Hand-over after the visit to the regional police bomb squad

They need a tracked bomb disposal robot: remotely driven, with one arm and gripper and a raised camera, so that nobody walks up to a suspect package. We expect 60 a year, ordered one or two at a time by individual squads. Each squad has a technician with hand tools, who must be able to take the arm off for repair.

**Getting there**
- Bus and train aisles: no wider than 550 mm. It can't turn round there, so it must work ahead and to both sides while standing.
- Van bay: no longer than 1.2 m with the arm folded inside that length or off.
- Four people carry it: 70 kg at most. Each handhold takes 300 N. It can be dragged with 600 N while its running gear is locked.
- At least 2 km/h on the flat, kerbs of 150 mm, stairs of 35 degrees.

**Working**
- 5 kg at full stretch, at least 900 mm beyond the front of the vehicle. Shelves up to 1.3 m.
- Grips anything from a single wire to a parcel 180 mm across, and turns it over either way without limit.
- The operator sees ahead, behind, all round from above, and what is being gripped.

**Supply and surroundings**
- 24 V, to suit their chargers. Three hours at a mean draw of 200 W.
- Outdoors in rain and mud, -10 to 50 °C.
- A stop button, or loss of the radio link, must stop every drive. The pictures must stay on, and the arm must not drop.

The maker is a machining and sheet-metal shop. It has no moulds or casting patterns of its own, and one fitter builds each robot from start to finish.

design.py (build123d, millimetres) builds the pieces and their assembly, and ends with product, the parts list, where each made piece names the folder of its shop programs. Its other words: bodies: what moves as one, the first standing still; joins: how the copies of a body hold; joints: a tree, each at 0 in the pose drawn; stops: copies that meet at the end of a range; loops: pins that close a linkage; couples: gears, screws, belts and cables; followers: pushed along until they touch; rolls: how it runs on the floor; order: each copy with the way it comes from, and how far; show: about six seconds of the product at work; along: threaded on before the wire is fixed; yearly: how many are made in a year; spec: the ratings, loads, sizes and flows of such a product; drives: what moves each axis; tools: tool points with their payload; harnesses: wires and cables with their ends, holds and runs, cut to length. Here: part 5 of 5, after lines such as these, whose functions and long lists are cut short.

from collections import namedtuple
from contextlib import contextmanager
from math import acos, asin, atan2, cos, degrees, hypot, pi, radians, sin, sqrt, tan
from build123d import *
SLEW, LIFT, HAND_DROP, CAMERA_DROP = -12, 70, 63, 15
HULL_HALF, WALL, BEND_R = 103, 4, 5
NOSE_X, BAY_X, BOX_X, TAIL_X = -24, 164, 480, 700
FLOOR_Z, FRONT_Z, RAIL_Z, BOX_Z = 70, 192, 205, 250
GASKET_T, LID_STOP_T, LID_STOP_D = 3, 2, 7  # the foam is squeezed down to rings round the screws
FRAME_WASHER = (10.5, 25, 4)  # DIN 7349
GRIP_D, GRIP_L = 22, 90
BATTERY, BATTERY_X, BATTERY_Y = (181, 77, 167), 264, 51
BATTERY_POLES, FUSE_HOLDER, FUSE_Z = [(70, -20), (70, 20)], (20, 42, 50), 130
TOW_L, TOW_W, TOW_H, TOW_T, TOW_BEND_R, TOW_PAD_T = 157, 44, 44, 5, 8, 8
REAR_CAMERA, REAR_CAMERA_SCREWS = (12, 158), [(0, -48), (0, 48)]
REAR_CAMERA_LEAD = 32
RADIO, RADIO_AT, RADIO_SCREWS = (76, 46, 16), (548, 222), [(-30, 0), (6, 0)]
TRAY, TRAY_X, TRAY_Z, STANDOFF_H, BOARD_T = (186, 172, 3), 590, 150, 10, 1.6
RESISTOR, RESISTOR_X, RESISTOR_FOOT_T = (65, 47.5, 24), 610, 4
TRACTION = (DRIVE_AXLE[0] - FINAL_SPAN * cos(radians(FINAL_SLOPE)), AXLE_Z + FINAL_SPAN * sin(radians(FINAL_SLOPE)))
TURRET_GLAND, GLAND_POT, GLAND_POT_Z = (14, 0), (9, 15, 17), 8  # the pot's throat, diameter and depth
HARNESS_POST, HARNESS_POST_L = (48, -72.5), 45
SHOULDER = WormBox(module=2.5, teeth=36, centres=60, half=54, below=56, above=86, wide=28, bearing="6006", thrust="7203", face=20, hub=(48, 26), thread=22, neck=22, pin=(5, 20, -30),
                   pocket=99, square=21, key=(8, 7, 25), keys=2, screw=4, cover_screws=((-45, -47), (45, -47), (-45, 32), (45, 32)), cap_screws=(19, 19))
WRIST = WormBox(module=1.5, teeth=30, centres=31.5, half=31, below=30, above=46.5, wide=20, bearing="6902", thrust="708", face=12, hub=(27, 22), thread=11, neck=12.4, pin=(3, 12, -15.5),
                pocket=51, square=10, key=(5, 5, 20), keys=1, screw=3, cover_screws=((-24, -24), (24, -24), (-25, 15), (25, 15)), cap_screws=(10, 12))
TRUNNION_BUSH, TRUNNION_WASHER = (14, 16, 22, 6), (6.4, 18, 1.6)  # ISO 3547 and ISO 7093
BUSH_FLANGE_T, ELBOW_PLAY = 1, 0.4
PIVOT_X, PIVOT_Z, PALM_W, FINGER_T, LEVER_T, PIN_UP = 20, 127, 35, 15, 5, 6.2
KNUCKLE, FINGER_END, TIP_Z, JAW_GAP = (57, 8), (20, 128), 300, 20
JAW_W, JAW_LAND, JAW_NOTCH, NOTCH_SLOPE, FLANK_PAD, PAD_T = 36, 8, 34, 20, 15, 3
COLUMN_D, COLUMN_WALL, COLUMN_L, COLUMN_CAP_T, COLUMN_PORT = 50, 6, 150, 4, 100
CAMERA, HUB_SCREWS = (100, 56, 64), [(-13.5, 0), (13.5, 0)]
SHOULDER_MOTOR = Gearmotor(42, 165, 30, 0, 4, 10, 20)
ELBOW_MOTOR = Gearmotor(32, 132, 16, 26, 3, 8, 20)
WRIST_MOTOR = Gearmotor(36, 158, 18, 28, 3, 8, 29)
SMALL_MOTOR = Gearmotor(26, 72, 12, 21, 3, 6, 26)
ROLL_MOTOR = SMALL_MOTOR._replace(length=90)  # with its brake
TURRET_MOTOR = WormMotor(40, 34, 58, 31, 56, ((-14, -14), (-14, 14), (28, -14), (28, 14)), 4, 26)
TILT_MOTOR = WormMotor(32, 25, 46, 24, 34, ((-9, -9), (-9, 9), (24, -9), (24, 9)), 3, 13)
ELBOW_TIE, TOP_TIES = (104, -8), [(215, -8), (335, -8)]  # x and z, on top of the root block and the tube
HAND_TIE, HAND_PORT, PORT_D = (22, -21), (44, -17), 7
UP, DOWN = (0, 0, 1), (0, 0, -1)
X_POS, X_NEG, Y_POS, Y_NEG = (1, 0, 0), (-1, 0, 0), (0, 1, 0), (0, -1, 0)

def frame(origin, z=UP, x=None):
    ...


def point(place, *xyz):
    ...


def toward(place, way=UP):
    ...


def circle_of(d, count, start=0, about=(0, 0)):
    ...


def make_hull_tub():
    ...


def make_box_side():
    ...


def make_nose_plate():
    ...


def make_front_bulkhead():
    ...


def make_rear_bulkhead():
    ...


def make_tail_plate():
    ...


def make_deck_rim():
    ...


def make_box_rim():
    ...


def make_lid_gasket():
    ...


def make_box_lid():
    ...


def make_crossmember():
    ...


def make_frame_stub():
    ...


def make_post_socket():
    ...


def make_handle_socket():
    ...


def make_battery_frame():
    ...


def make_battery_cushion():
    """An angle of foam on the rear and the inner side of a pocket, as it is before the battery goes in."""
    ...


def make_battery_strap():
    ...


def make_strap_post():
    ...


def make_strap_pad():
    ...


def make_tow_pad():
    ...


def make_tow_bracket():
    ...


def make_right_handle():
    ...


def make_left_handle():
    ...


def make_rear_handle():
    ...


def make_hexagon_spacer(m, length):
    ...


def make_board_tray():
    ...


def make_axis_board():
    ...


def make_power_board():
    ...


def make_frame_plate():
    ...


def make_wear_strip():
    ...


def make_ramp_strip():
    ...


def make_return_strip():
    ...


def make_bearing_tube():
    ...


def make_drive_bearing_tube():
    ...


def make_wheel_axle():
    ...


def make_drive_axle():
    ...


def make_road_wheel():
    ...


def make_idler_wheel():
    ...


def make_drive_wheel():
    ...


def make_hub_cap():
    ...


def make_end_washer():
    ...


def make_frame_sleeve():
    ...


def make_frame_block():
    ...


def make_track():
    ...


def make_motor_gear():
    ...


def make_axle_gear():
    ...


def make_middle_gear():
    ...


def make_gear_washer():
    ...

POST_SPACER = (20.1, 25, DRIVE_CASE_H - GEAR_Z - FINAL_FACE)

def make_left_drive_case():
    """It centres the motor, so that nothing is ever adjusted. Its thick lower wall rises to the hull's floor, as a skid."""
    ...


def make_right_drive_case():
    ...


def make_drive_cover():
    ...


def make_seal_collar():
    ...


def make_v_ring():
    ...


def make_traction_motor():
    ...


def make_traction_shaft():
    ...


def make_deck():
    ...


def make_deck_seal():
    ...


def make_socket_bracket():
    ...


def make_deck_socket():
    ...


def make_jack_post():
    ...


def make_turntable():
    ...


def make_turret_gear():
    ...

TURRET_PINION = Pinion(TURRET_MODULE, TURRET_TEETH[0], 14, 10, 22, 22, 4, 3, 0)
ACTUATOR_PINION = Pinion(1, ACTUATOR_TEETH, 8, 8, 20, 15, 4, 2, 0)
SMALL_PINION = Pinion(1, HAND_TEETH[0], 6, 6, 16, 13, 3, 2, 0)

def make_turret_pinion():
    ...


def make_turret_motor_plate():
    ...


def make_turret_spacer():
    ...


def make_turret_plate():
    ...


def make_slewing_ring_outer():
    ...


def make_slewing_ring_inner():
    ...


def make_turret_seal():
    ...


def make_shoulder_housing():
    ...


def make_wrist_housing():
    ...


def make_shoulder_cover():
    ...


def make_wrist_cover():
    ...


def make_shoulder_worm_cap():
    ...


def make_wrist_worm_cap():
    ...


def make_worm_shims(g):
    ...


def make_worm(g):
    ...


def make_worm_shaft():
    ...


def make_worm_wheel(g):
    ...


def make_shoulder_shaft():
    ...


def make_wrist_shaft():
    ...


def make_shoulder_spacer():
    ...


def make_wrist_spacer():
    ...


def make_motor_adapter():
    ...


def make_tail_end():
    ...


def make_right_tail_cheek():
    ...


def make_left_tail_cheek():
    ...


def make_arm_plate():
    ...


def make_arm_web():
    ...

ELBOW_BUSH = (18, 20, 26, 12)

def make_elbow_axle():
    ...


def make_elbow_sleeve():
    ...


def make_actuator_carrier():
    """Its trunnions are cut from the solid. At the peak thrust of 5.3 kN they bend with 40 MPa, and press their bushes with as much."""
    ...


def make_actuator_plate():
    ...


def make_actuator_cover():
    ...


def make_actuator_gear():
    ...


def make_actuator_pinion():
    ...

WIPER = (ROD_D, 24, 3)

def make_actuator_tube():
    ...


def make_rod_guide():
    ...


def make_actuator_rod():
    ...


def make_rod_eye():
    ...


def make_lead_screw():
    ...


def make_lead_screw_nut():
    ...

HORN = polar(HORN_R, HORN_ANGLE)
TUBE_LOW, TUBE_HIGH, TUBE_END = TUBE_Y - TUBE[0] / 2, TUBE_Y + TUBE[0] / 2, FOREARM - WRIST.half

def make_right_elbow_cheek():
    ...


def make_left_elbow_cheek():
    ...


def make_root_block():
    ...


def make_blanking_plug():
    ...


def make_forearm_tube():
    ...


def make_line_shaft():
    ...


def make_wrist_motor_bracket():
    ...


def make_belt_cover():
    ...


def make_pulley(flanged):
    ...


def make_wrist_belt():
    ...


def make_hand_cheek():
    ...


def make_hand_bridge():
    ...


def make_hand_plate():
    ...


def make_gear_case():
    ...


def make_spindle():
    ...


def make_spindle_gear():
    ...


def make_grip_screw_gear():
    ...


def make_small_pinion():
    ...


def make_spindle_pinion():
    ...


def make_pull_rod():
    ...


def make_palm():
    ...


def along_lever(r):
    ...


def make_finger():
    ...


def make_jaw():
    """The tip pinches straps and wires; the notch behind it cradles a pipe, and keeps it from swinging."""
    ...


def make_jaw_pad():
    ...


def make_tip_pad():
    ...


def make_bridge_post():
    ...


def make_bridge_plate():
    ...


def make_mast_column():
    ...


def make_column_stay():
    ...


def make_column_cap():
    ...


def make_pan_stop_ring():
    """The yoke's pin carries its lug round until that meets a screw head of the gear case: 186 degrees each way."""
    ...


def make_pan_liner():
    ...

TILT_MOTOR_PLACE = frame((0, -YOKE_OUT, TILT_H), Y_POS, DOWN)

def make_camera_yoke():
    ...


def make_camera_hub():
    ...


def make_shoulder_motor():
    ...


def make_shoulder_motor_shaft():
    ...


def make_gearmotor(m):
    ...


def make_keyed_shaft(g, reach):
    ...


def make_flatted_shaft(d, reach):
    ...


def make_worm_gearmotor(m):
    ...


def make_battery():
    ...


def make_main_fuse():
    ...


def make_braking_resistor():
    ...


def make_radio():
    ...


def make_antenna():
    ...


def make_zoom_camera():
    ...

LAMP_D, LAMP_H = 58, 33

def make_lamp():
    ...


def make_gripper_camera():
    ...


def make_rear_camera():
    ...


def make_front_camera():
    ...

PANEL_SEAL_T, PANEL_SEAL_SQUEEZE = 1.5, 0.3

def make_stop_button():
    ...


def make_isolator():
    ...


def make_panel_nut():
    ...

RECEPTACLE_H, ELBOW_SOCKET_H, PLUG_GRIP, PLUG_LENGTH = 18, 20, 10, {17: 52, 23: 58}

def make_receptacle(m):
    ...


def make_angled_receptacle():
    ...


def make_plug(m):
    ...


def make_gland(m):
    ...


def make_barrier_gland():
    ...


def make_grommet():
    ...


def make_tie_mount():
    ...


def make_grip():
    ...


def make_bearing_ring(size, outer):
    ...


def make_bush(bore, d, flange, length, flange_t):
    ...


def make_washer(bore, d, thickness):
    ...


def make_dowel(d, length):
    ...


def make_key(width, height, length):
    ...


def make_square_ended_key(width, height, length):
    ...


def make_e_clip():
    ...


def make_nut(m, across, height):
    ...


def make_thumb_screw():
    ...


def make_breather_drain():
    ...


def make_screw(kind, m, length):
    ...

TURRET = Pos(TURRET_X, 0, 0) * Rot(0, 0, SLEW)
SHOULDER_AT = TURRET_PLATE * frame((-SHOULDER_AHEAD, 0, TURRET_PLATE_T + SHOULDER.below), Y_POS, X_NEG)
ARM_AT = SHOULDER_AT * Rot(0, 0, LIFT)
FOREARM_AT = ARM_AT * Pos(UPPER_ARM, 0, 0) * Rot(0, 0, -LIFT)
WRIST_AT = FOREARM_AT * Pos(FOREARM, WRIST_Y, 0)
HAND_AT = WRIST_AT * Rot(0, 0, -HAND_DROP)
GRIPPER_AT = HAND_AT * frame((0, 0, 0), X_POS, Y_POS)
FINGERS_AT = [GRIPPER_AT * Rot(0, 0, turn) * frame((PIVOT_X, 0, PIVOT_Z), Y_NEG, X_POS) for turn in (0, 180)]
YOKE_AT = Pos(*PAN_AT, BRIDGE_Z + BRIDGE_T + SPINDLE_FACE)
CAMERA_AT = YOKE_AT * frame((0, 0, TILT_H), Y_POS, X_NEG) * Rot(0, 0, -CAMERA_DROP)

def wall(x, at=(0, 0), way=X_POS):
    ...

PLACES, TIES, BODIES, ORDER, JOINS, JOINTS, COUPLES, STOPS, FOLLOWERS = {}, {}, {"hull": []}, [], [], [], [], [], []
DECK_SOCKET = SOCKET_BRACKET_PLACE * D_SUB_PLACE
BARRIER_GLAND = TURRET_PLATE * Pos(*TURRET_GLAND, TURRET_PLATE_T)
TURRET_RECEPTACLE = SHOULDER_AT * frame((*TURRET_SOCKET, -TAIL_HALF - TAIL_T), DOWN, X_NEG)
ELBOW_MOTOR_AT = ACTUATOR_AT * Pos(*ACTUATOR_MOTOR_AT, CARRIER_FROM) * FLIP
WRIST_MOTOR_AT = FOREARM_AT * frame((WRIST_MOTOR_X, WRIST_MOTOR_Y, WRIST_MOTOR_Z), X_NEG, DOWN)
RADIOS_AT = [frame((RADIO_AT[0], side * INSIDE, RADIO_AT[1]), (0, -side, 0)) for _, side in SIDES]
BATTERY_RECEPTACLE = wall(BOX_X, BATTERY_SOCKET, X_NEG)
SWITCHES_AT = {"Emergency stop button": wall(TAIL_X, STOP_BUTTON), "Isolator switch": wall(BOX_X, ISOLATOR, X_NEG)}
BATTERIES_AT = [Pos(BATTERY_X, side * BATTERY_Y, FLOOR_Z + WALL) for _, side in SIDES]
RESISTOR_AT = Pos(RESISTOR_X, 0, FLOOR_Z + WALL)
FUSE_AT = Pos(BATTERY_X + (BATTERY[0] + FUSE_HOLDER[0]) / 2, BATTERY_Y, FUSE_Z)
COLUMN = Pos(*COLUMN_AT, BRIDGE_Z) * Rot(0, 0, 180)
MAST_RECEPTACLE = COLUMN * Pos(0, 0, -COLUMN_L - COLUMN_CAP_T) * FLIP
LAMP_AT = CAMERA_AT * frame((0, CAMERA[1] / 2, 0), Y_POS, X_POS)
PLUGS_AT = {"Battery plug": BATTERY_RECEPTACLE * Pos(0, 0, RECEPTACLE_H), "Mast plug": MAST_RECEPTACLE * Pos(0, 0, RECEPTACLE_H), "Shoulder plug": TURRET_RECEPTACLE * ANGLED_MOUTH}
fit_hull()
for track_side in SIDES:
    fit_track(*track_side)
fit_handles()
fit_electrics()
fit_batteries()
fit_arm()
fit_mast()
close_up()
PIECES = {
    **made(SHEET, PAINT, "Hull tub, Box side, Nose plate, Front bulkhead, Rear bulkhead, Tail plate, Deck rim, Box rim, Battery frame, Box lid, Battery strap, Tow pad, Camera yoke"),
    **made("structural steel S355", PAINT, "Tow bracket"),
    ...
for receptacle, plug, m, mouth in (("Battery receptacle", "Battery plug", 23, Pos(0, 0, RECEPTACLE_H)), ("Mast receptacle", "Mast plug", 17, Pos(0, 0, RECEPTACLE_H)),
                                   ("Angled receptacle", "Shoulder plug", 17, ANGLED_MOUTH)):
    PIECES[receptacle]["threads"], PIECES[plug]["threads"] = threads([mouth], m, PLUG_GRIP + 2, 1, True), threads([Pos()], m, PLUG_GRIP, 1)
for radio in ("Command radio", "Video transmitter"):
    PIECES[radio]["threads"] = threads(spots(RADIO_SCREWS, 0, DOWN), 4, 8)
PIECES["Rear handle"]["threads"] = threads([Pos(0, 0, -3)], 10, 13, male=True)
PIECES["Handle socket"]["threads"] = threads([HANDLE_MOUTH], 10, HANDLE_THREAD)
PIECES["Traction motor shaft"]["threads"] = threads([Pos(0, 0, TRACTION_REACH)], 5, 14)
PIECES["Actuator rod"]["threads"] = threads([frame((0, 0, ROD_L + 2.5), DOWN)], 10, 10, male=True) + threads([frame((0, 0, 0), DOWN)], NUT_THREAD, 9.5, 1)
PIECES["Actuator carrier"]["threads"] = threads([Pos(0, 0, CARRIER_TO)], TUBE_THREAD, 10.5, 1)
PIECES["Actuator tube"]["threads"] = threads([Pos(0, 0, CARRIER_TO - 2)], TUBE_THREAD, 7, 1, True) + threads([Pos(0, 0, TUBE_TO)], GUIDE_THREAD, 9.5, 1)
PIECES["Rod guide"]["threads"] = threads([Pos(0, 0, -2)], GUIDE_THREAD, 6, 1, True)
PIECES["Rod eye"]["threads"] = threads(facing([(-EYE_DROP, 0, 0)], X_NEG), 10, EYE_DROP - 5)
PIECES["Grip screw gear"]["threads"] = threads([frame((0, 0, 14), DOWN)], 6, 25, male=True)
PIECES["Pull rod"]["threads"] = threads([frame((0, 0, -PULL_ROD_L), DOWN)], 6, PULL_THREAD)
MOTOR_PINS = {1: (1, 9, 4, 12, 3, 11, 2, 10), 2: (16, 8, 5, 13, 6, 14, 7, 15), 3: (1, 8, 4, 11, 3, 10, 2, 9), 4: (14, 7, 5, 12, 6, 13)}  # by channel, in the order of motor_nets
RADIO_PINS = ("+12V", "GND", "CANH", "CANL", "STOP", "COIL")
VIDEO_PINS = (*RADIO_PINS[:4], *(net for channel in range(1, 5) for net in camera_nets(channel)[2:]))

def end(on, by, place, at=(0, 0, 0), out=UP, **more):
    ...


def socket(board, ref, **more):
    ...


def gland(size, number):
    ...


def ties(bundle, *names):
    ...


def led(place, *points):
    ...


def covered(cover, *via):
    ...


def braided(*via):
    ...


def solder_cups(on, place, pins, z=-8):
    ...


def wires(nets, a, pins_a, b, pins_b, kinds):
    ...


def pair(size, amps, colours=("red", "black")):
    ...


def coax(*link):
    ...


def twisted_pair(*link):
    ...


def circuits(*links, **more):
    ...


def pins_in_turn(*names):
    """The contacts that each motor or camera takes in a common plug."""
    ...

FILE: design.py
def motor_end(title, by, place, m, sideways=False):
    if sideways:
        return end(f"{title} motor-1", by, place, (m.d / 2 - 1, 0, 7 - m.length), X_POS, pitch=1.2, row=toward(place))
    return end(f"{title} motor-1", by, place, (0, 0, -m.length), DOWN)


def track_lead(name, side, ref):
    motor = f"Traction motor-{1 + (side > 0)}"
    return {"name": f"{name.title()} track", "after": "Power board-1",
            "ends": {"board": socket(POWER, ref), "motor": end(motor, "lead", HULL, (TRACTION[0] - 130, side * 36, TRACTION[1]), (0, -side, 0))},
            "holds": ties(5.5, f"{name} tray"),
            "runs": [covered("twisted", "motor", 95, [532, side * 10, 122], [545, side * 6, 152], f"{name} tray", 95, [598, side * 6, 178], [614, side * 7, 204], "board")],
            "wires": wires((f"V_{name.upper()}", "GND") * 2 + ("CANH", "CANL", "COIL", "GND"), "board", (3, 7, 4, 8, 2, 6, 1, 5), "motor", range(1, 9),
                           pair("AWG16 PTFE", 5.8) * 2 + CAN_PAIR + pair("AWG24 PTFE", 0.01, ("white", "grey")))}


def bus_lead(letter, board, ref, amps, *way):
    pins = (4, 9, 5, 10, 2, 7, 1, 3, 6)
    nets = (*(f"VM_{letter}>VM", "GND") * 2, "CANH", "CANL", "+12V", "CHECK", "GND>ADDRESS")[:8 + (letter == "B")]
    return {"name": f"Bus {letter}", "after": "Power board-1", "ends": {"power": socket(POWER, ref), "axis": socket(board, "J1")}, "runs": [["power", *way, "axis"]],
            "wires": wires(nets, "power", pins, "axis", pins, pair("AWG18 PTFE", amps / 2) * 2 + CAN_PAIR + pair("AWG24 PTFE", 0.2, ("orange", "white", "grey")))}


def radio_lead(piece, place, ref, nets, *way):
    pins, videos = range(1, len(nets) + 1), [k for k, net in enumerate(nets) if net.startswith("VIDEO")]
    radio = end(f"{piece}-1", f"JST PH {len(nets)}", Pos(point(place, RADIO[0] / 2, 0, RADIO[2] / 2)), (0, 0, -9), X_POS, row=list(UP))
    return {"name": piece, "after": "Isolator switch-1", "ends": {"board": socket(POWER, ref), "radio": radio}, "runs": [covered("tape", "radio", *way, "board")],
            "wires": wires(nets, "board", pins, "radio", pins, pair("AWG24 PTFE", 0.7) + CAN_PAIR + ([] if videos else pair("AWG24 PTFE", 0.07, ("white", "grey")))),
            "cables": [coax(nets[k:], "board", pins[k:], "radio", pins[k:]) for k in videos]}


def aerial(number, piece, place, side):
    return {"name": f"Aerial {number}", "after": "Antenna-2",
            "ends": {"radio": end(f"{piece}-1", "SMA", Pos(point(place, RADIO[0] / 2, 0, RADIO[2] / 2)), (0, 0, 12), X_POS, fitted_in_place=True),
                     "antenna": end(f"Antenna-{number}", "SMA", PLACES["Antenna"][number - 1], (0, 0, -22), DOWN)},
            "holds": {"gland": gland(12, number)},
            "runs": [["radio", 112, "gland", 285, [748, side * 88, 242], [750, side * 112, 278], [710, side * 136, 320], [672, side * 147, 375], "antenna"]],
            "cables": [{"kind": "coax RG58", "d": 5, "from": "radio", "to": "antenna", "amps": 0.2}]}


def pole(battery, k):
    return end(f"Battery-{battery}", "lead", BATTERIES_AT[battery - 1], (*BATTERY_POLES[k], BATTERY[2] + 4))


def supply(net, a, b, colour="red"):
    return [net, a, b, f"10 mm2 silicone {colour}", 33]


HULL, POWER, AXIS_A, AXIS_B = Pos(), "Power board-1", "Axis board-1", "Axis board-2"
CAN_PAIR = pair("AWG24 PTFE", 0.05, ("yellow", "green"))
THREADED = {"fitted_in_place": True}
PLUG_TAIL = (0, 0, PLUG_LENGTH[17])
ROLL_MOTOR_AT, GRIP_MOTOR_AT, PAN_MOTOR_AT = (PLACES[f"{title} motor"][0] for title in ("Roll", "Grip", "Pan"))
# Channel and lasting amps; for a motor, its brake's as well
MOTORS = {"shoulder": (1, 4, 0.27), "turret": (2, 1.5, 0), "pan": (3, 0.2, 0), "tilt": (4, 0.2, 0), "elbow": (1, 4.1, 0.27), "wrist": (2, 1.5, 0.1), "roll": (3, 0.8, 0.1), "grip": (4, 1.2, 0)}
CAMERAS = {"front camera": (1, 0.1), "hand camera": (2, 0.2), "zoom camera": (3, 0.8), "rear camera": (4, 0.25)}
MAST_PINS, HAND_PINS = pins_in_turn("pan", "tilt", "zoom camera"), pins_in_turn("roll", "grip", "hand camera")
DECK_PINS = pins_in_turn("shoulder", "turret", "elbow", "wrist", *HAND_PINS)
BOARD_PINS = {**{name: MOTOR_PINS[channel] for name, (channel, *_) in MOTORS.items()}, **pins_in_turn("front camera", "hand camera"), "zoom camera": range(1, 5)}
D_SUB_CUPS = [(2.84 * row, 2.76 * (k - (count - 1) / 2)) for row, count in ((-1, 17), (0, 16), (1, 17)) for k in range(count)]
HAND_PLUG_AT = FOREARM_AT * frame((sum(x for x, _ in TOP_TIES) / 2, TUBE_HIGH + 8.5, TOP_TIES[0][1]), X_POS)

HARNESSES = [
    track_lead("left", -1, "J3"),
    track_lead("right", 1, "J4"),
    bus_lead("A", AXIS_A, "J2", 6.2, 110, [620, -30, 200], [592, -66, 200]),
    bus_lead("B", AXIS_B, "J5", 8, 150, [615, 32, 198], [570, 52, 185], [528, 68, 196]),
    radio_lead("Command radio", RADIOS_AT[0], "J7", RADIO_PINS, 95, [608, -80, 214], [614, -46, 200]),
    radio_lead("Video transmitter", RADIOS_AT[1], "J8", VIDEO_PINS, 80, [620, 84, 206]),
    aerial(1, "Command radio", RADIOS_AT[0], -1),
    aerial(2, "Video transmitter", RADIOS_AT[1], 1),
    {"name": "Stop loop", "after": "Battery receptacle-1",
     "ends": {"board": socket(POWER, "J6"), "button": end("Emergency stop button-1", "ferrule", SWITCHES_AT["Emergency stop button"], (0, 0, -36), DOWN, row=list(Y_POS), pitch=8)},
     "runs": [["button", 85, [632, -54, 214], [617, -64, 195], "board"]],
     "wires": wires(("VAUX", "STOP"), "board", (1, 2), "button", (1, 2), pair("AWG24 PTFE", 0.07, ("red", "orange")))},
    {"name": "Resistor lead", "after": "Power board-1",
     "ends": {"board": socket(POWER, "J12"), "resistor": end("Braking resistor-1", "lead", RESISTOR_AT, (RESISTOR[0] / 2, 0, RESISTOR[2] / 2), X_POS)},
     "runs": [covered("sleeve", "resistor", 165, [675, -3, 92], [689, -8, 125], [690, -10, 160], [687, -10, 186], "board")],
     "wires": wires(("V_DUMP", "DUMP"), "board", (1, 2), "resistor", (1, 2), pair("AWG18 PTFE", 4.2, ("red", "blue")))},
    {"name": "Rear camera", "after": "Power board-1",
     "ends": {"board": socket(POWER, "J11"), "camera": end("Rear camera-1", "lead", wall(TAIL_X, REAR_CAMERA), (0, REAR_CAMERA_LEAD, 0), DOWN)},
     "runs": [covered("sleeve", "camera", 105, [680, 18, 193], [664, 60, 196], "board")], **circuits(("rear camera", "board", range(1, 5), "camera"))},
    {"name": "Isolator feed", "after": "Battery receptacle-1",
     "ends": {"inlet": end("Battery receptacle-1", "solder", BATTERY_RECEPTACLE, (5, 0, -8), DOWN), "switch": end("Isolator switch-1", "ferrule", SWITCHES_AT["Isolator switch"], (0, 5, -36), DOWN)},
     "runs": [["inlet", 120, [535, -71, 232], [556, -54, 222], "switch"]], "wires": [supply("PACK", "inlet.1", "switch.1")]},
    {"name": "Board feed", "after": "Battery receptacle-1",
     "ends": {"inlet": end("Battery receptacle-1", "solder", BATTERY_RECEPTACLE, (-4, 3, -8), DOWN), "switch": end("Isolator switch-1", "ferrule", SWITCHES_AT["Isolator switch"], (0, -5, -36), DOWN),
              "board": socket(POWER, "J1", mm2=10)},
     "runs": [["inlet", 205, [560, -76, 240], [635, -78, 234], "board"], ["switch", 180, [570, -42, 234], [635, -66, 234], "board"]],
     "wires": [supply("BAT", "board.2", "switch.1"), supply("GND", "board.1", "inlet.1", "black")]},
    {"name": "Battery link", "after": "Main fuse-1", "ends": {"plus": pole(1, 1), "minus": pole(2, 0)},
     "runs": [braided("plus", 110, "minus")], "wires": [supply("MIDDLE", "plus.1", "minus.1", "blue")]},
    {"name": "Fuse feed", "after": "Main fuse-1", "ends": {"plus": pole(2, 1), "fuse": end("Main fuse-1", "lead", FUSE_AT, (0, 12, FUSE_HOLDER[2]))},
     "runs": [braided("plus", 160, [342, 70, 272], [366, 68, 274], [374, 64, 240], "fuse")], "wires": [supply("CELLS", "plus.1", "fuse.1")]},
    {"name": "Battery lead", "after": "Battery plug-1",
     "ends": {"minus": pole(1, 0), "fuse": end("Main fuse-1", "lead", FUSE_AT, (0, -12, FUSE_HOLDER[2])),
              "plug": end("Battery receptacle-1", "M23 2", PLUGS_AT["Battery plug"], (0, 0, PLUG_LENGTH[23]), drawn="Battery plug-1", amps=50, mm2=10)},
     "runs": [braided("minus", 185, [348, -72, 274], [372, -75, 256], "plug"), braided("fuse", 170, [366, 15, 222], [368, -45, 232], "plug")],
     "wires": [supply("PACK", "fuse.1", "plug.1"), supply("GND", "minus.1", "plug.2", "black")]},
    # Its contacts for the boards are threaded backward through both glands while the hull is still open.
    {"name": "Trunk", "after": "Battery receptacle-1",
     "ends": {"a": socket(AXIS_A, "J2", **THREADED), "b": socket(AXIS_B, "J2", **THREADED), "c": socket(AXIS_B, "J3", **THREADED), "video": socket(POWER, "J9", **THREADED),
              "deck": end("Deck socket-1", "D-sub 50", DECK_SOCKET, (0, 0, 7), row=toward(DECK_SOCKET, Y_POS), amps=7.5),
              "front camera": end("Front camera-1", "M8 4", PLACES["Front camera"][0], (0, 0, -26), DOWN)},
     "holds": {"box": gland(16, 2), "bay": gland(16, 1), "fork": {"at": [130, 0, 90], "along": list(X_POS)}},
     "runs": [["a", 75, "box"], ["c", 75, "box"], ["b", 135, [555, 14, 210], "box"], covered("tape", "video", 205, [605, 45, 212], [545, 8, 216], "box"),
              covered("shrink", "box", 340, [400, 0, 185], [260, 0, 100], "bay", 42, "fork"),
              braided("fork", 240, [60, -25, 82], [5, -60, 90], [-8, -72, 125], "deck"), braided("fork", 140, [75, -15, 105], [58, -40, 135], "front camera")],
     **circuits(*((name, plug, BOARD_PINS[name], "deck", pins) for (name, pins), plug in zip(DECK_PINS.items(), (*"aabbcc", "video"))),
                ("front camera", "video", BOARD_PINS["front camera"], "front camera"))},
    {"name": "Arm", "after": "Shoulder plug-1",
     "ends": {"deck": solder_cups("Deck socket-1", DECK_SOCKET, D_SUB_CUPS, -7),
              "turret": end("Turret motor-1", "M8 6", PLACES["Turret motor"][0], (86, -TURRET_MOTOR.d / 2, -TURRET_MOTOR.h / 2), Y_NEG, **THREADED),
              "shoulder": solder_cups("Angled receptacle-1", TURRET_RECEPTACLE, circle_of(9, 8)),
              "elbow": {**motor_end("Elbow", "M12 8", ELBOW_MOTOR_AT, ELBOW_MOTOR), "amps": 6, "keyed": "Y-coded"}, "wrist": motor_end("Wrist", "M8 8", WRIST_MOTOR_AT, WRIST_MOTOR),
              "hand": end("Forearm tube-1", "push-pull 18", HAND_PLUG_AT, out=DOWN, mates="Hand.arm")},
     "holds": {"plate": {"by": "Barrier gland-1", "at": point(BARRIER_GLAND, 0, 0, GLAND_POT_Z / 2), "along": list(UP)},
               **ties(8, "post"), **ties(7, "table", "arm 1", "arm 2", "arm 3"), **ties(6, "root", "top 1")},
     "runs": [["deck", 60, "post"], braided("post", 85, [136, -35, 141], "turret"),
              braided("post", 270, [130, -40, 128], [104, -16, 116], [84, -4, 150], [86, -2, 185], "plate"),
              braided("plate", 95, *led(TURRET, (16, 6, 275), (30, 6, 291)), "shoulder"),
              braided("plate", 175, *led(TURRET, (22, 0, 272), (48, 4, 276), (64, -4, 252), (56, -30, 238)), "table"),
              braided("table", 245, *led(SHOULDER_AT, (-55, -38, -72), (-15, -5, -70), (18, 55, -48)), "arm 1", 91, "arm 2", 126, "arm 3"),
              braided("arm 2", 235, *led(ARM_AT, (280, 16, -44), (345, 36, -36), (372, 28, -16), (368, 10, -3)), "elbow"),
              braided("arm 3", 345, *led(FOREARM_AT, (-38, -20, -48), (-62, 45, -46), (-35, 98, -34), (35, 94, -14)), "root"),
              braided("root", 115, "top 1", 26, "hand"), braided("top 1", 185, *led(FOREARM_AT, (275, 80, -28), (330, 78, -42), (342, 60, -48)), "wrist")],
     **circuits(*((name, "deck", pins, *(("hand", HAND_PINS[name]) if name in HAND_PINS else (name,))) for name, pins in DECK_PINS.items()))},
    {"name": "Hand", "after": "Shoulder plug-1",
     "ends": {"arm": end("Forearm tube-1", "push-pull 18", HAND_PLUG_AT, mates="Arm.hand"),
              "roll": motor_end("Roll", "solder", ROLL_MOTOR_AT, ROLL_MOTOR, True), "grip": motor_end("Grip", "solder", GRIP_MOTOR_AT, SMALL_MOTOR, True),
              "hand camera": end("Gripper camera-1", "solder", PLACES["Gripper camera"][0], (-18, 0, 0), X_NEG, pitch=1.5)},
     "holds": ties(5, "top 2", "side", "left cheek", "right cheek"),
     "runs": [braided("arm", 26, "top 2", 125, *led(FOREARM_AT, (385, 72, -24), (412, 56, -29)), "side"),
              braided("side", 175, *led(WRIST_AT, (-70, 50, -36), (-42, 48, -40), (-28, 5, -38)), "left cheek"),
              braided("left cheek", 85, *led(HAND_AT, (38, -23, -42), (25, -25, -50), (0, -24, -44)), "grip"),
              braided("left cheek", 105, *led(HAND_AT, (*HAND_PORT, -24), (*HAND_PORT, 24)), "right cheek", 60, *led(HAND_AT, (-15, -26, 39)), "roll"),
              braided("left cheek", 150, *led(HAND_AT, (44, -17, -48), (45, 0, -59), (30, 25, -52), (22, 52, -48), (30, 64, -48)), "hand camera")],
     **circuits(*((name, "arm", pins, name) for name, pins in HAND_PINS.items()))},
    {"name": "Shoulder lead", "after": "Shoulder plug-1",
     "ends": {"plug": end("Angled receptacle-1", "M17 8", PLUGS_AT["Shoulder plug"], PLUG_TAIL, drawn="Shoulder plug-1"),
              "motor": motor_end("Shoulder", "lead", PLACES["Shoulder motor"][0], SHOULDER_MOTOR)},
     "runs": [covered("sleeve", "motor", 185, *led(SHOULDER_AT, (-262, 52, -10), (-262, 20, -38), (-225, 10, -48)), "plug")], **circuits(("shoulder", "plug", range(1, 9), "motor"))},
    {"name": "Mast lead", "after": "Mast plug-1",
     "ends": {"axis": socket(AXIS_A, "J3", **THREADED), "video": socket(POWER, "J10", **THREADED),
              "plug": end("Mast receptacle-1", "M17 17", PLUGS_AT["Mast plug"], PLUG_TAIL, drawn="Mast plug-1")},
     "holds": {"gland": gland(12, 3)},
     "runs": [["axis", 130, [588, -32, 206], [606, -66, 194], "gland"], covered("tape", "video", 205, [660, 40, 198], [642, -30, 200], [626, -68, 194], "gland"),
              covered("shrink", "gland", 300, [630, -160, 203], [655, -198, 222], [640, -214, 252], [605, -198, 238], [580, -178, 215], [560, -162, 222], "plug")],
     **circuits(*((name, "video" if name in CAMERAS else "axis", BOARD_PINS[name], "plug", pins) for name, pins in MAST_PINS.items()))},
    # For this half metre the video goes on a twisted pair, which bears the pan's twist.
    {"name": "Mast head", "after": "@mast",
     "ends": {"socket": solder_cups("Mast receptacle-1", MAST_RECEPTACLE, circle_of(10, 16)),
              "pan": {**motor_end("Pan", "JST PH 6", PAN_MOTOR_AT, SMALL_MOTOR), "after": "Pan motor-1", **THREADED},
              "tilt": end("Tilt motor-1", "lead", YOKE_AT * TILT_MOTOR_PLACE, (56, -TILT_MOTOR.d / 2, -TILT_MOTOR.h / 2), Y_NEG),
              "zoom camera": end("Zoom camera-1", "lead", CAMERA_AT, (-43, 26, -18), (-0.7, 0.7, 0))},
     "holds": {"port": {"by": "Grommet-3", "at": point(COLUMN, (COLUMN_D - COLUMN_WALL) / 2, 0, -COLUMN_PORT), "along": toward(COLUMN, X_POS)}, **ties(4, "yoke")},
     "runs": [["socket", 125, "pan"], ["socket", 108, "port"], braided("port", 205, *led(YOKE_AT, (0, 0, -125), (0, 0, -50), (0, 0, -2), (1, -12, 11)), "yoke"),
              braided("yoke", 60, *led(YOKE_AT, (32, -46, 12)), "tilt"), braided("yoke", 195, *led(YOKE_AT, (52, -48, 22), (76, -42, 75), (56, -24, 118)), "zoom camera")],
     **circuits(*((name, "socket", pins, name) for name, pins in MAST_PINS.items()), video=twisted_pair)},
    {"name": "Lamp lead", "after": "Mast receptacle-1",
     "ends": {"lamp": end("Lamp-1", "lead", LAMP_AT, (-26, 0, LAMP_H), X_NEG), "camera": end("Zoom camera-1", "lead", CAMERA_AT, (-36, CAMERA[1] / 2, 14), Y_POS)},
     "runs": [{"via": ["lamp", 45, "camera"], "cover": "sleeve"}], "wires": wires(("LAMP", "GND"), "camera", (1, 2), "lamp", (1, 2), pair("AWG26 PTFE", 0.45))},
]

# ================================================================ assembly


def copies(piece, shape):
    return [place * shape for place in PLACES[piece]]


def drive(joint, title, rated, peak, speed, **more):
    count = 2 if joint == "right track" else 1
    return {"joint": joint, "by": [f"{title} motor-{count}", f"{title} motor shaft-{count}"], "rated": rated, "peak": peak, "speed": speed, **more}


if __name__ == "__main__":
    assembly = Compound(children=[
        *copies("Hull tub", make_hull_tub()),  # Hull tub
        *copies("Battery frame", make_battery_frame()),  # Battery frame
        *copies("Crossmember", make_crossmember()),  # Crossmember
        *copies("Frame stub", make_frame_stub()),  # Frame stub
        *copies("Strap post", make_strap_post()),  # Strap post
        *copies("Front bulkhead", make_front_bulkhead()),  # Front bulkhead
        *copies("Rear bulkhead", make_rear_bulkhead()),  # Rear bulkhead
        *copies("Nose plate", make_nose_plate()),  # Nose plate
        *copies("Tail plate", make_tail_plate()),  # Tail plate
        *copies("Box side", make_box_side()),  # Box side
        *copies("Deck rim", make_deck_rim()),  # Deck rim
        *copies("Box rim", make_box_rim()),  # Box rim
        *copies("Post socket", make_post_socket()),  # Post socket
        *copies("Handle socket", make_handle_socket()),  # Handle socket
        *copies("Tow pad", make_tow_pad()),  # Tow pad
        *copies("Breather drain", make_breather_drain()),  # Breather drain
        *copies("Gland M16", make_gland(16)),  # Gland M16
        *copies("Gland nut M16", make_nut(16, 19, 3)),  # Gland nut M16
        *copies("Gland M12", make_gland(12)),  # Gland M12
        *copies("Gland nut M12", make_nut(12, 15, 3)),  # Gland nut M12
        *copies("Front camera", make_front_camera()),  # Front camera
        *copies("Tow bracket", make_tow_bracket()),  # Tow bracket
        *copies("Rear camera", make_rear_camera()),  # Rear camera
        *copies("Left drive case", make_left_drive_case()),  # Left drive case
        *copies("Traction motor", make_traction_motor()),  # Traction motor
        *copies("Traction motor shaft", make_traction_shaft()),  # Traction motor shaft
        *copies("Motor gear", make_motor_gear()),  # Motor gear
        *copies("Gear washer", make_gear_washer()),  # Gear washer
        *copies("Middle gear", make_middle_gear()),  # Middle gear
        *copies("Bearing 6904 outer", make_bearing_ring("6904", True)),  # Bearing 6904 outer
        *copies("Bearing 6904 inner", make_bearing_ring("6904", False)),  # Bearing 6904 inner
        *copies("Post spacer", make_washer(*POST_SPACER)),  # Post spacer
        *copies("Drive cover", make_drive_cover()),  # Drive cover
        *copies("Frame plate", make_frame_plate()),  # Frame plate
        *copies("Wear strip", make_wear_strip()),  # Wear strip
        *copies("Ramp strip", make_ramp_strip()),  # Ramp strip
        *copies("Return strip", make_return_strip()),  # Return strip
        *copies("Drive bearing tube", make_drive_bearing_tube()),  # Drive bearing tube
        *copies("Bearing tube", make_bearing_tube()),  # Bearing tube
        *copies("Frame sleeve", make_frame_sleeve()),  # Frame sleeve
        *copies("Frame block", make_frame_block()),  # Frame block
        *copies("Lock nut M8", make_nut(8, 13, 6.8)),  # Lock nut M8
        *copies("Drive axle", make_drive_axle()),  # Drive axle
        *copies("Bearing 6004 outer", make_bearing_ring("6004", True)),  # Bearing 6004 outer
        *copies("Bearing 6004 inner", make_bearing_ring("6004", False)),  # Bearing 6004 inner
        *copies("Drive wheel", make_drive_wheel()),  # Drive wheel
        *copies("Wheel axle", make_wheel_axle()),  # Wheel axle
        *copies("Bearing 6002 outer", make_bearing_ring("6002", True)),  # Bearing 6002 outer
        *copies("Bearing 6002 inner", make_bearing_ring("6002", False)),  # Bearing 6002 inner
        *copies("Idler wheel", make_idler_wheel()),  # Idler wheel
        *copies("Hub cap", make_hub_cap()),  # Hub cap
        *copies("Road wheel", make_road_wheel()),  # Road wheel
        *copies("Seal collar", make_seal_collar()),  # Seal collar
        *copies("Axle gear", make_axle_gear()),  # Axle gear
        *copies("V-ring", make_v_ring()),  # V-ring
        *copies("End washer", make_end_washer()),  # End washer
        *copies("Washer M10", make_washer(*FRAME_WASHER)),  # Washer M10
        *copies("Track belt", make_track()),  # Track belt
        *copies("Right drive case", make_right_drive_case()),  # Right drive case
        *copies("Left handle", make_left_handle()),  # Left handle
        *copies("Handle grip", make_grip()),  # Handle grip
        *copies("Rear handle", make_rear_handle()),  # Rear handle
        *copies("Right handle", make_right_handle()),  # Right handle
        *copies("Braking resistor", make_braking_resistor()),  # Braking resistor
        *copies("Tray post", make_hexagon_spacer(4, TRAY_Z - FLOOR_Z - WALL)),  # Tray post
        *copies("Board tray", make_board_tray()),  # Board tray
        *copies("Standoff", make_washer(3, 4.2, STANDOFF_H)),  # Standoff
        *copies("Tie mount", make_tie_mount()),  # Tie mount
        *copies("Axis board", make_axis_board()),  # Axis board
        *copies("Power board", make_power_board()),  # Power board
        *copies("Command radio", make_radio()),  # Command radio
        *copies("Video transmitter", make_radio()),  # Video transmitter
        *copies("Panel seal", make_washer(22, 29, PANEL_SEAL_T)),  # Panel seal
        *copies("Emergency stop button", make_stop_button()),  # Emergency stop button
        *copies("Panel nut", make_panel_nut()),  # Panel nut
        *copies("Isolator switch", make_isolator()),  # Isolator switch
        *copies("Battery receptacle", make_receptacle(23)),  # Battery receptacle
        *copies("Battery cushion", make_battery_cushion()),  # Battery cushion
        *copies("Battery", make_battery()),  # Battery
        *copies("Main fuse", make_main_fuse()),  # Main fuse
        *copies("Battery strap", make_battery_strap()),  # Battery strap
        *copies("Strap pad", make_strap_pad()),  # Strap pad
        *copies("Thumb screw", make_thumb_screw()),  # Thumb screw
        *copies("Deck", make_deck()),  # Deck
        *copies("Slewing bearing outer", make_slewing_ring_outer()),  # Slewing bearing outer
        *copies("Slewing bearing inner", make_slewing_ring_inner()),  # Slewing bearing inner
        *copies("Turntable", make_turntable()),  # Turntable
        *copies("Turret seal", make_turret_seal()),  # Turret seal
        *copies("Turret gear", make_turret_gear()),  # Turret gear
        *copies("Turret spacer", make_turret_spacer()),  # Turret spacer
        *copies("Turret motor plate", make_turret_motor_plate()),  # Turret motor plate
        *copies("Turret motor", make_worm_gearmotor(TURRET_MOTOR)),  # Turret motor
        *copies("Turret motor shaft", make_keyed_shaft(TURRET_PINION, TURRET_MOTOR.reach)),  # Turret motor shaft
        *copies("Turret pinion", make_turret_pinion()),  # Turret pinion
        *copies("Socket bracket", make_socket_bracket()),  # Socket bracket
        *copies("Deck socket", make_deck_socket()),  # Deck socket
        *copies("Jack post", make_jack_post()),  # Jack post
        *copies("Harness post", make_hexagon_spacer(3, HARNESS_POST_L)),  # Harness post
        *copies("Shoulder housing", make_shoulder_housing()),  # Shoulder housing
        *copies("Bearing 6006 outer", make_bearing_ring("6006", True)),  # Bearing 6006 outer
        *copies("Bearing 6006 inner", make_bearing_ring("6006", False)),  # Bearing 6006 inner
        *copies("Shoulder shaft", make_shoulder_shaft()),  # Shoulder shaft
        *copies("Square-ended key 8x7x25", make_square_ended_key(*SHOULDER.key)),  # Square-ended key 8x7x25
        *copies("Shoulder worm wheel", make_worm_wheel(SHOULDER)),  # Shoulder worm wheel
        *copies("Shoulder cover", make_shoulder_cover()),  # Shoulder cover
        *copies("Worm shaft", make_worm_shaft()),  # Worm shaft
        *copies("Shoulder worm", make_worm(SHOULDER)),  # Shoulder worm
        *copies("Bearing 7203 outer", make_bearing_ring("7203", True)),  # Bearing 7203 outer
        *copies("Bearing 7203 inner", make_bearing_ring("7203", False)),  # Bearing 7203 inner
        *copies("Shoulder worm shims", make_worm_shims(SHOULDER)),  # Shoulder worm shims
        *copies("Shoulder worm cap", make_shoulder_worm_cap()),  # Shoulder worm cap
        *copies("Motor adapter", make_motor_adapter()),  # Motor adapter
        *copies("Shoulder motor", make_shoulder_motor()),  # Shoulder motor
        *copies("Shoulder motor shaft", make_shoulder_motor_shaft()),  # Shoulder motor shaft
        *copies("Right tail cheek", make_right_tail_cheek()),  # Right tail cheek
        *copies("Left tail cheek", make_left_tail_cheek()),  # Left tail cheek
        *copies("Tail end", make_tail_end()),  # Tail end
        *copies("Turret plate", make_turret_plate()),  # Turret plate
        *copies("Barrier gland", make_barrier_gland()),  # Barrier gland
        *copies("Angled receptacle", make_angled_receptacle()),  # Angled receptacle
        *copies("Shoulder spacer", make_shoulder_spacer()),  # Shoulder spacer
        *copies("Arm plate", make_arm_plate()),  # Arm plate
        *copies("Trunnion bush", make_bush(*TRUNNION_BUSH, BUSH_FLANGE_T)),  # Trunnion bush
        *copies("Flanged bush", make_bush(8, 10, 15, 6, BUSH_FLANGE_T)),  # Flanged bush
        *copies("Shoulder cap", make_hub_cap()),  # Shoulder cap
        *copies("Arm web", make_arm_web()),  # Arm web
        *copies("Actuator carrier", make_actuator_carrier()),  # Actuator carrier
        *copies("Bearing 7200 outer", make_bearing_ring("7200", True)),  # Bearing 7200 outer
        *copies("Bearing 7200 inner", make_bearing_ring("7200", False)),  # Bearing 7200 inner
        *copies("Lead screw", make_lead_screw()),  # Lead screw
        *copies("Lead screw nut", make_lead_screw_nut()),  # Lead screw nut
        *copies("Actuator rod", make_actuator_rod()),  # Actuator rod
        *copies("Actuator tube", make_actuator_tube()),  # Actuator tube
        *copies("Rod guide", make_rod_guide()),  # Rod guide
        *copies("Rod wiper", make_washer(*WIPER)),  # Rod wiper
        *copies("Rod eye", make_rod_eye()),  # Rod eye
        *copies("Actuator plate", make_actuator_plate()),  # Actuator plate
        *copies("Elbow motor", make_gearmotor(ELBOW_MOTOR)),  # Elbow motor
        *copies("Elbow motor shaft", make_keyed_shaft(ACTUATOR_PINION, ELBOW_MOTOR.reach)),  # Elbow motor shaft
        *copies("Actuator gear", make_actuator_gear()),  # Actuator gear
        *copies("Actuator pinion", make_actuator_pinion()),  # Actuator pinion
        *copies("Actuator cover", make_actuator_cover()),  # Actuator cover
        *copies("Washer M6", make_washer(*TRUNNION_WASHER)),  # Washer M6
        *copies("Wrist housing", make_wrist_housing()),  # Wrist housing
        *copies("Bearing 708 outer", make_bearing_ring("708", True)),  # Bearing 708 outer
        *copies("Bearing 708 inner", make_bearing_ring("708", False)),  # Bearing 708 inner
        *copies("Bearing 6902 outer", make_bearing_ring("6902", True)),  # Bearing 6902 outer
        *copies("Bearing 6902 inner", make_bearing_ring("6902", False)),  # Bearing 6902 inner
        *copies("Wrist shaft", make_wrist_shaft()),  # Wrist shaft
        *copies("Square-ended key 5x5x20", make_square_ended_key(*WRIST.key)),  # Square-ended key 5x5x20
        *copies("Wrist worm wheel", make_worm_wheel(WRIST)),  # Wrist worm wheel
        *copies("Wrist cover", make_wrist_cover()),  # Wrist cover
        *copies("Line shaft", make_line_shaft()),  # Line shaft
        *copies("Wrist worm", make_worm(WRIST)),  # Wrist worm
        *copies("Wrist worm shims", make_worm_shims(WRIST)),  # Wrist worm shims
        *copies("Wrist worm cap", make_wrist_worm_cap()),  # Wrist worm cap
        *copies("Forearm tube", make_forearm_tube()),  # Forearm tube
        *copies("Root block", make_root_block()),  # Root block
        *copies("Bearing 688 outer", make_bearing_ring("688", True)),  # Bearing 688 outer
        *copies("Bearing 688 inner", make_bearing_ring("688", False)),  # Bearing 688 inner
        *copies("Plain pulley", make_pulley(False)),  # Plain pulley
        *copies("Blanking plug", make_blanking_plug()),  # Blanking plug
        *copies("Right elbow cheek", make_right_elbow_cheek()),  # Right elbow cheek
        *copies("Left elbow cheek", make_left_elbow_cheek()),  # Left elbow cheek
        *copies("Wrist motor bracket", make_wrist_motor_bracket()),  # Wrist motor bracket
        *copies("Wrist motor", make_gearmotor(WRIST_MOTOR)),  # Wrist motor
        *copies("Wrist motor shaft", make_flatted_shaft(WRIST_MOTOR.shaft, WRIST_MOTOR.reach)),  # Wrist motor shaft
        *copies("Pulley", make_pulley(True)),  # Pulley
        *copies("Wrist belt", make_wrist_belt()),  # Wrist belt
        *copies("Belt cover", make_belt_cover()),  # Belt cover
        *copies("Elbow bush", make_bush(*ELBOW_BUSH, BUSH_FLANGE_T)),  # Elbow bush
        *copies("Elbow sleeve", make_elbow_sleeve()),  # Elbow sleeve
        *copies("Elbow axle", make_elbow_axle()),  # Elbow axle
        *copies("Wrist spacer", make_wrist_spacer()),  # Wrist spacer
        *copies("Hand cheek", make_hand_cheek()),  # Hand cheek
        *copies("Grommet", make_grommet()),  # Grommet
        *copies("Gripper camera", make_gripper_camera()),  # Gripper camera
        *copies("Hand bridge", make_hand_bridge()),  # Hand bridge
        *copies("Hand plate", make_hand_plate()),  # Hand plate
        *copies("Bearing 6801 outer", make_bearing_ring("6801", True)),  # Bearing 6801 outer
        *copies("Bearing 6801 inner", make_bearing_ring("6801", False)),  # Bearing 6801 inner
        *copies("Roll motor", make_gearmotor(ROLL_MOTOR)),  # Roll motor
        *copies("Roll motor shaft", make_keyed_shaft(SMALL_PINION, SMALL_MOTOR.reach)),  # Roll motor shaft
        *copies("Spindle pinion", make_spindle_pinion()),  # Spindle pinion
        *copies("Small pinion", make_small_pinion()),  # Small pinion
        *copies("Grip motor", make_gearmotor(SMALL_MOTOR)),  # Grip motor
        *copies("Grip motor shaft", make_keyed_shaft(SMALL_PINION, SMALL_MOTOR.reach)),  # Grip motor shaft
        *copies("Palm", make_palm()),  # Palm
        *copies("Spindle", make_spindle()),  # Spindle
        *copies("Bearing 6804 outer", make_bearing_ring("6804", True)),  # Bearing 6804 outer
        *copies("Bearing 6804 inner", make_bearing_ring("6804", False)),  # Bearing 6804 inner
        *copies("Gear case", make_gear_case()),  # Gear case
        *copies("Spindle gear", make_spindle_gear()),  # Spindle gear
        *copies("E-clip", make_e_clip()),  # E-clip
        *copies("Pull rod", make_pull_rod()),  # Pull rod

        *copies("Finger", make_finger()),  # Finger
        *copies("Jaw", make_jaw()),  # Jaw
        *copies("Tip pad", make_tip_pad()),  # Tip pad
        *copies("Jaw pad", make_jaw_pad()),  # Jaw pad
        *copies("Thrust washer", make_washer(6.2, 14, 1)),  # Thrust washer
        *copies("Grip screw gear", make_grip_screw_gear()),  # Grip screw gear
        *copies("Shoulder plug", make_plug(17)),  # Shoulder plug
        *copies("Gland potting", make_washer(*GLAND_POT)),  # Gland potting
        *copies("Deck seal", make_deck_seal()),  # Deck seal
        *copies("Bridge post", make_bridge_post()),  # Bridge post
        *copies("Bridge plate", make_bridge_plate()),  # Bridge plate
        *copies("Pan motor", make_gearmotor(SMALL_MOTOR)),  # Pan motor
        *copies("Pan motor shaft", make_keyed_shaft(SMALL_PINION, SMALL_MOTOR.reach)),  # Pan motor shaft
        *copies("Mast column", make_mast_column()),  # Mast column
        *copies("Column stay", make_column_stay()),  # Column stay
        *copies("Column cap", make_column_cap()),  # Column cap
        *copies("Camera yoke", make_camera_yoke()),  # Camera yoke
        *copies("Pan stop ring", make_pan_stop_ring()),  # Pan stop ring
        *copies("Pan liner", make_pan_liner()),  # Pan liner
        *copies("Zoom camera", make_zoom_camera()),  # Zoom camera
        *copies("Lamp", make_lamp()),  # Lamp
        *copies("Camera hub", make_camera_hub()),  # Camera hub
        *copies("Tilt motor", make_worm_gearmotor(TILT_MOTOR)),  # Tilt motor
        *copies("Tilt motor shaft", make_flatted_shaft(8, TILT_MOTOR.reach)),  # Tilt motor shaft
        *copies("Mast receptacle", make_receptacle(17)),  # Mast receptacle
        *copies("Antenna", make_antenna()),  # Antenna
        *copies("Battery plug", make_plug(23)),  # Battery plug
        *copies("Mast plug", make_plug(17)),  # Mast plug
        *copies("Lid gasket", make_lid_gasket()),  # Lid gasket
        *copies("Lid stop", make_washer(4.3, LID_STOP_D, LID_STOP_T)),  # Lid stop
        *copies("Box lid", make_box_lid()),  # Box lid
        *copies("Button screw M3x10", make_screw("Button", 3, 10)),  # Button screw M3x10
        *copies("Button screw M3x16", make_screw("Button", 3, 16)),  # Button screw M3x16
        *copies("Button screw M3x5", make_screw("Button", 3, 5)),  # Button screw M3x5
        *copies("Button screw M3x6", make_screw("Button", 3, 6)),  # Button screw M3x6
        *copies("Button screw M4x10", make_screw("Button", 4, 10)),  # Button screw M4x10
        *copies("Button screw M4x12", make_screw("Button", 4, 12)),  # Button screw M4x12
        *copies("Button screw M4x6", make_screw("Button", 4, 6)),  # Button screw M4x6
        *copies("Button screw M4x8", make_screw("Button", 4, 8)),  # Button screw M4x8
        *copies("Button screw M5x10", make_screw("Button", 5, 10)),  # Button screw M5x10
        *copies("Button screw M5x12", make_screw("Button", 5, 12)),  # Button screw M5x12
        *copies("Button screw M5x20", make_screw("Button", 5, 20)),  # Button screw M5x20
        *copies("Button screw M6x12", make_screw("Button", 6, 12)),  # Button screw M6x12
        *copies("Button screw M6x8", make_screw("Button", 6, 8)),  # Button screw M6x8
        *copies("Button screw M8x16", make_screw("Button", 8, 16)),  # Button screw M8x16
        *copies("Cap screw M10x90", make_screw("Cap", 10, 90)),  # Cap screw M10x90
        *copies("Cap screw M3x30", make_screw("Cap", 3, 30)),  # Cap screw M3x30
        *copies("Cap screw M3x40", make_screw("Cap", 3, 40)),  # Cap screw M3x40
        *copies("Cap screw M4x30", make_screw("Cap", 4, 30)),  # Cap screw M4x30
        *copies("Cap screw M4x35", make_screw("Cap", 4, 35)),  # Cap screw M4x35
        *copies("Cap screw M4x40", make_screw("Cap", 4, 40)),  # Cap screw M4x40
        *copies("Cap screw M5x16", make_screw("Cap", 5, 16)),  # Cap screw M5x16
        *copies("Cap screw M5x20", make_screw("Cap", 5, 20)),  # Cap screw M5x20
        *copies("Cap screw M5x50", make_screw("Cap", 5, 50)),  # Cap screw M5x50
        *copies("Cap screw M8x10", make_screw("Cap", 8, 10)),  # Cap screw M8x10
        *copies("Countersunk screw M3x10", make_screw("Countersunk", 3, 10)),  # Countersunk screw M3x10
        *copies("Countersunk screw M3x12", make_screw("Countersunk", 3, 12)),  # Countersunk screw M3x12
        *copies("Countersunk screw M3x16", make_screw("Countersunk", 3, 16)),  # Countersunk screw M3x16
        *copies("Countersunk screw M3x8", make_screw("Countersunk", 3, 8)),  # Countersunk screw M3x8
        *copies("Countersunk screw M4x12", make_screw("Countersunk", 4, 12)),  # Countersunk screw M4x12
        *copies("Countersunk screw M4x16", make_screw("Countersunk", 4, 16)),  # Countersunk screw M4x16
        *copies("Countersunk screw M5x16", make_screw("Countersunk", 5, 16)),  # Countersunk screw M5x16
        *copies("Countersunk screw M5x20", make_screw("Countersunk", 5, 20)),  # Countersunk screw M5x20
        *copies("Countersunk screw M6x16", make_screw("Countersunk", 6, 16)),  # Countersunk screw M6x16
        *copies("Countersunk screw M6x20", make_screw("Countersunk", 6, 20)),  # Countersunk screw M6x20
        *copies("Dowel 3x12", make_dowel(3, 12)),  # Dowel 3x12
        *copies("Dowel 4x14", make_dowel(4, 14)),  # Dowel 4x14
        *copies("Dowel 5x20", make_dowel(5, 20)),  # Dowel 5x20
        *copies("Dowel 6x10", make_dowel(6, 10)),  # Dowel 6x10
        *copies("Dowel 6x35", make_dowel(6, 35)),  # Dowel 6x35
        *copies("Dowel 8x16", make_dowel(8, 16)),  # Dowel 8x16
        *copies("Dowel 8x55", make_dowel(8, 55)),  # Dowel 8x55
        *copies("Hexagon screw M8x120", make_screw("Hexagon", 8, 120)),  # Hexagon screw M8x120
        *copies("Key 6x6x16", make_key(6, 6, 16)),  # Key 6x6x16
        *copies("Key 6x6x32", make_key(6, 6, 32)),  # Key 6x6x32
        *copies("Set screw M3x4", make_screw("Set", 3, 4)),  # Set screw M3x4
        *copies("Set screw M3x5", make_screw("Set", 3, 5)),  # Set screw M3x5
        *copies("Set screw M4x5", make_screw("Set", 4, 5)),  # Set screw M4x5
        *copies("Set screw M4x6", make_screw("Set", 4, 6)),  # Set screw M4x6
    ])

product = {
    "name": "Tracked bomb disposal robot",
    "yearly": 60,
    "pieces": PIECES,
    "bodies": BODIES,
    "joins": JOINS,
    "joints": JOINTS,
    "couples": COUPLES,
    "stops": STOPS,
    "followers": FOLLOWERS,
    "loops": [{"between": ["actuator rod", "forearm"], "at": point(FOREARM_AT, *HORN, 0), "axis": toward(FOREARM_AT)}]
             + [{"between": [body, "pull rod"], "type": "slot", "at": point(at, -PIVOT_X, -PIN_UP, (FINGER_T - LEVER_T) / 2), "axis": toward(at), "along": toward(at, (*along_lever(1), 0))}
                for body, at in zip(("front finger", "rear finger"), FINGERS_AT)],
    "rolls": {"along": [-1, 0, 0], "wheels": [["left track", "Drive wheel-1"], ["right track", "Drive wheel-3"]]},
    "drives": [drive("left track", "Traction", 15, 30, 690, brake=True), drive("right track", "Traction", 15, 30, 690, brake=True),
               drive("turret", "Turret", 30, 45, 15), drive("shoulder", "Shoulder", 130, 160, 10, brake=True),
               drive("elbow", "Elbow", 90, 110, 20, brake=True),  # least torque, at the ends of the range; mean speed over it, unloaded
               drive("wrist", "Wrist", 20, 32, 20, brake=True), drive("wrist roll", "Roll", 8, 12, 60, brake=True), drive("grip", "Grip", 1100, 2300, 3, **{"with": "wrist roll"}),
               drive("camera pan", "Pan", 1, 3, 45), drive("camera tilt", "Tilt", 1, 2, 30)],
    "tools": [{"on": "Tip pad-1", "at": point(GRIPPER_AT, JAW_GAP / 2, 0, TIP_Z - JAW_LAND / 2), "payload_kg": 5}],
    "harnesses": HARNESSES,
    "order": ORDER,
    "show": [{"move": {"roll": 250, "turret": -SLEW, "grip": 12, "camera tilt": -10}, "seconds": 1.5},
             {"move": {"shoulder": -32, "elbow": 6, "wrist": 2, "wrist roll": 90}, "seconds": 1.5},
             {"move": {"grip": 0}, "seconds": 0.7},
             {"move": {"shoulder": 25, "elbow": -10, "wrist": 30, "camera tilt": 25}, "seconds": 1.5},
             {"move": {"roll": 0, "turret": 70, "camera pan": 40, "wrist roll": 0}, "seconds": 1.5}],
    "spec": {"grams": 54000, "size": [None, 480, 920], "volts": 24, "watts": 200, "run_hours": 3, "use": "vehicle, outdoor", "celsius": [-10, 50],
             # Carried by four handles at twice its weight, and dragged on braked tracks
             "loads": [{"on": handle, "newtons": 300, "way": list(UP), "at": point(grip, 0, 0, GRIP_L / 2)} for handle, grip in zip(("Left handle-1", "Rear handle-1"), PLACES["Handle grip"])]
                      + [{"on": "Tow bracket-1", "newtons": 600, "way": list(X_POS), "at": point(PLACES["Tow bracket"][0], TOW_L - 5, 0, TOW_T / 2)}]},
}
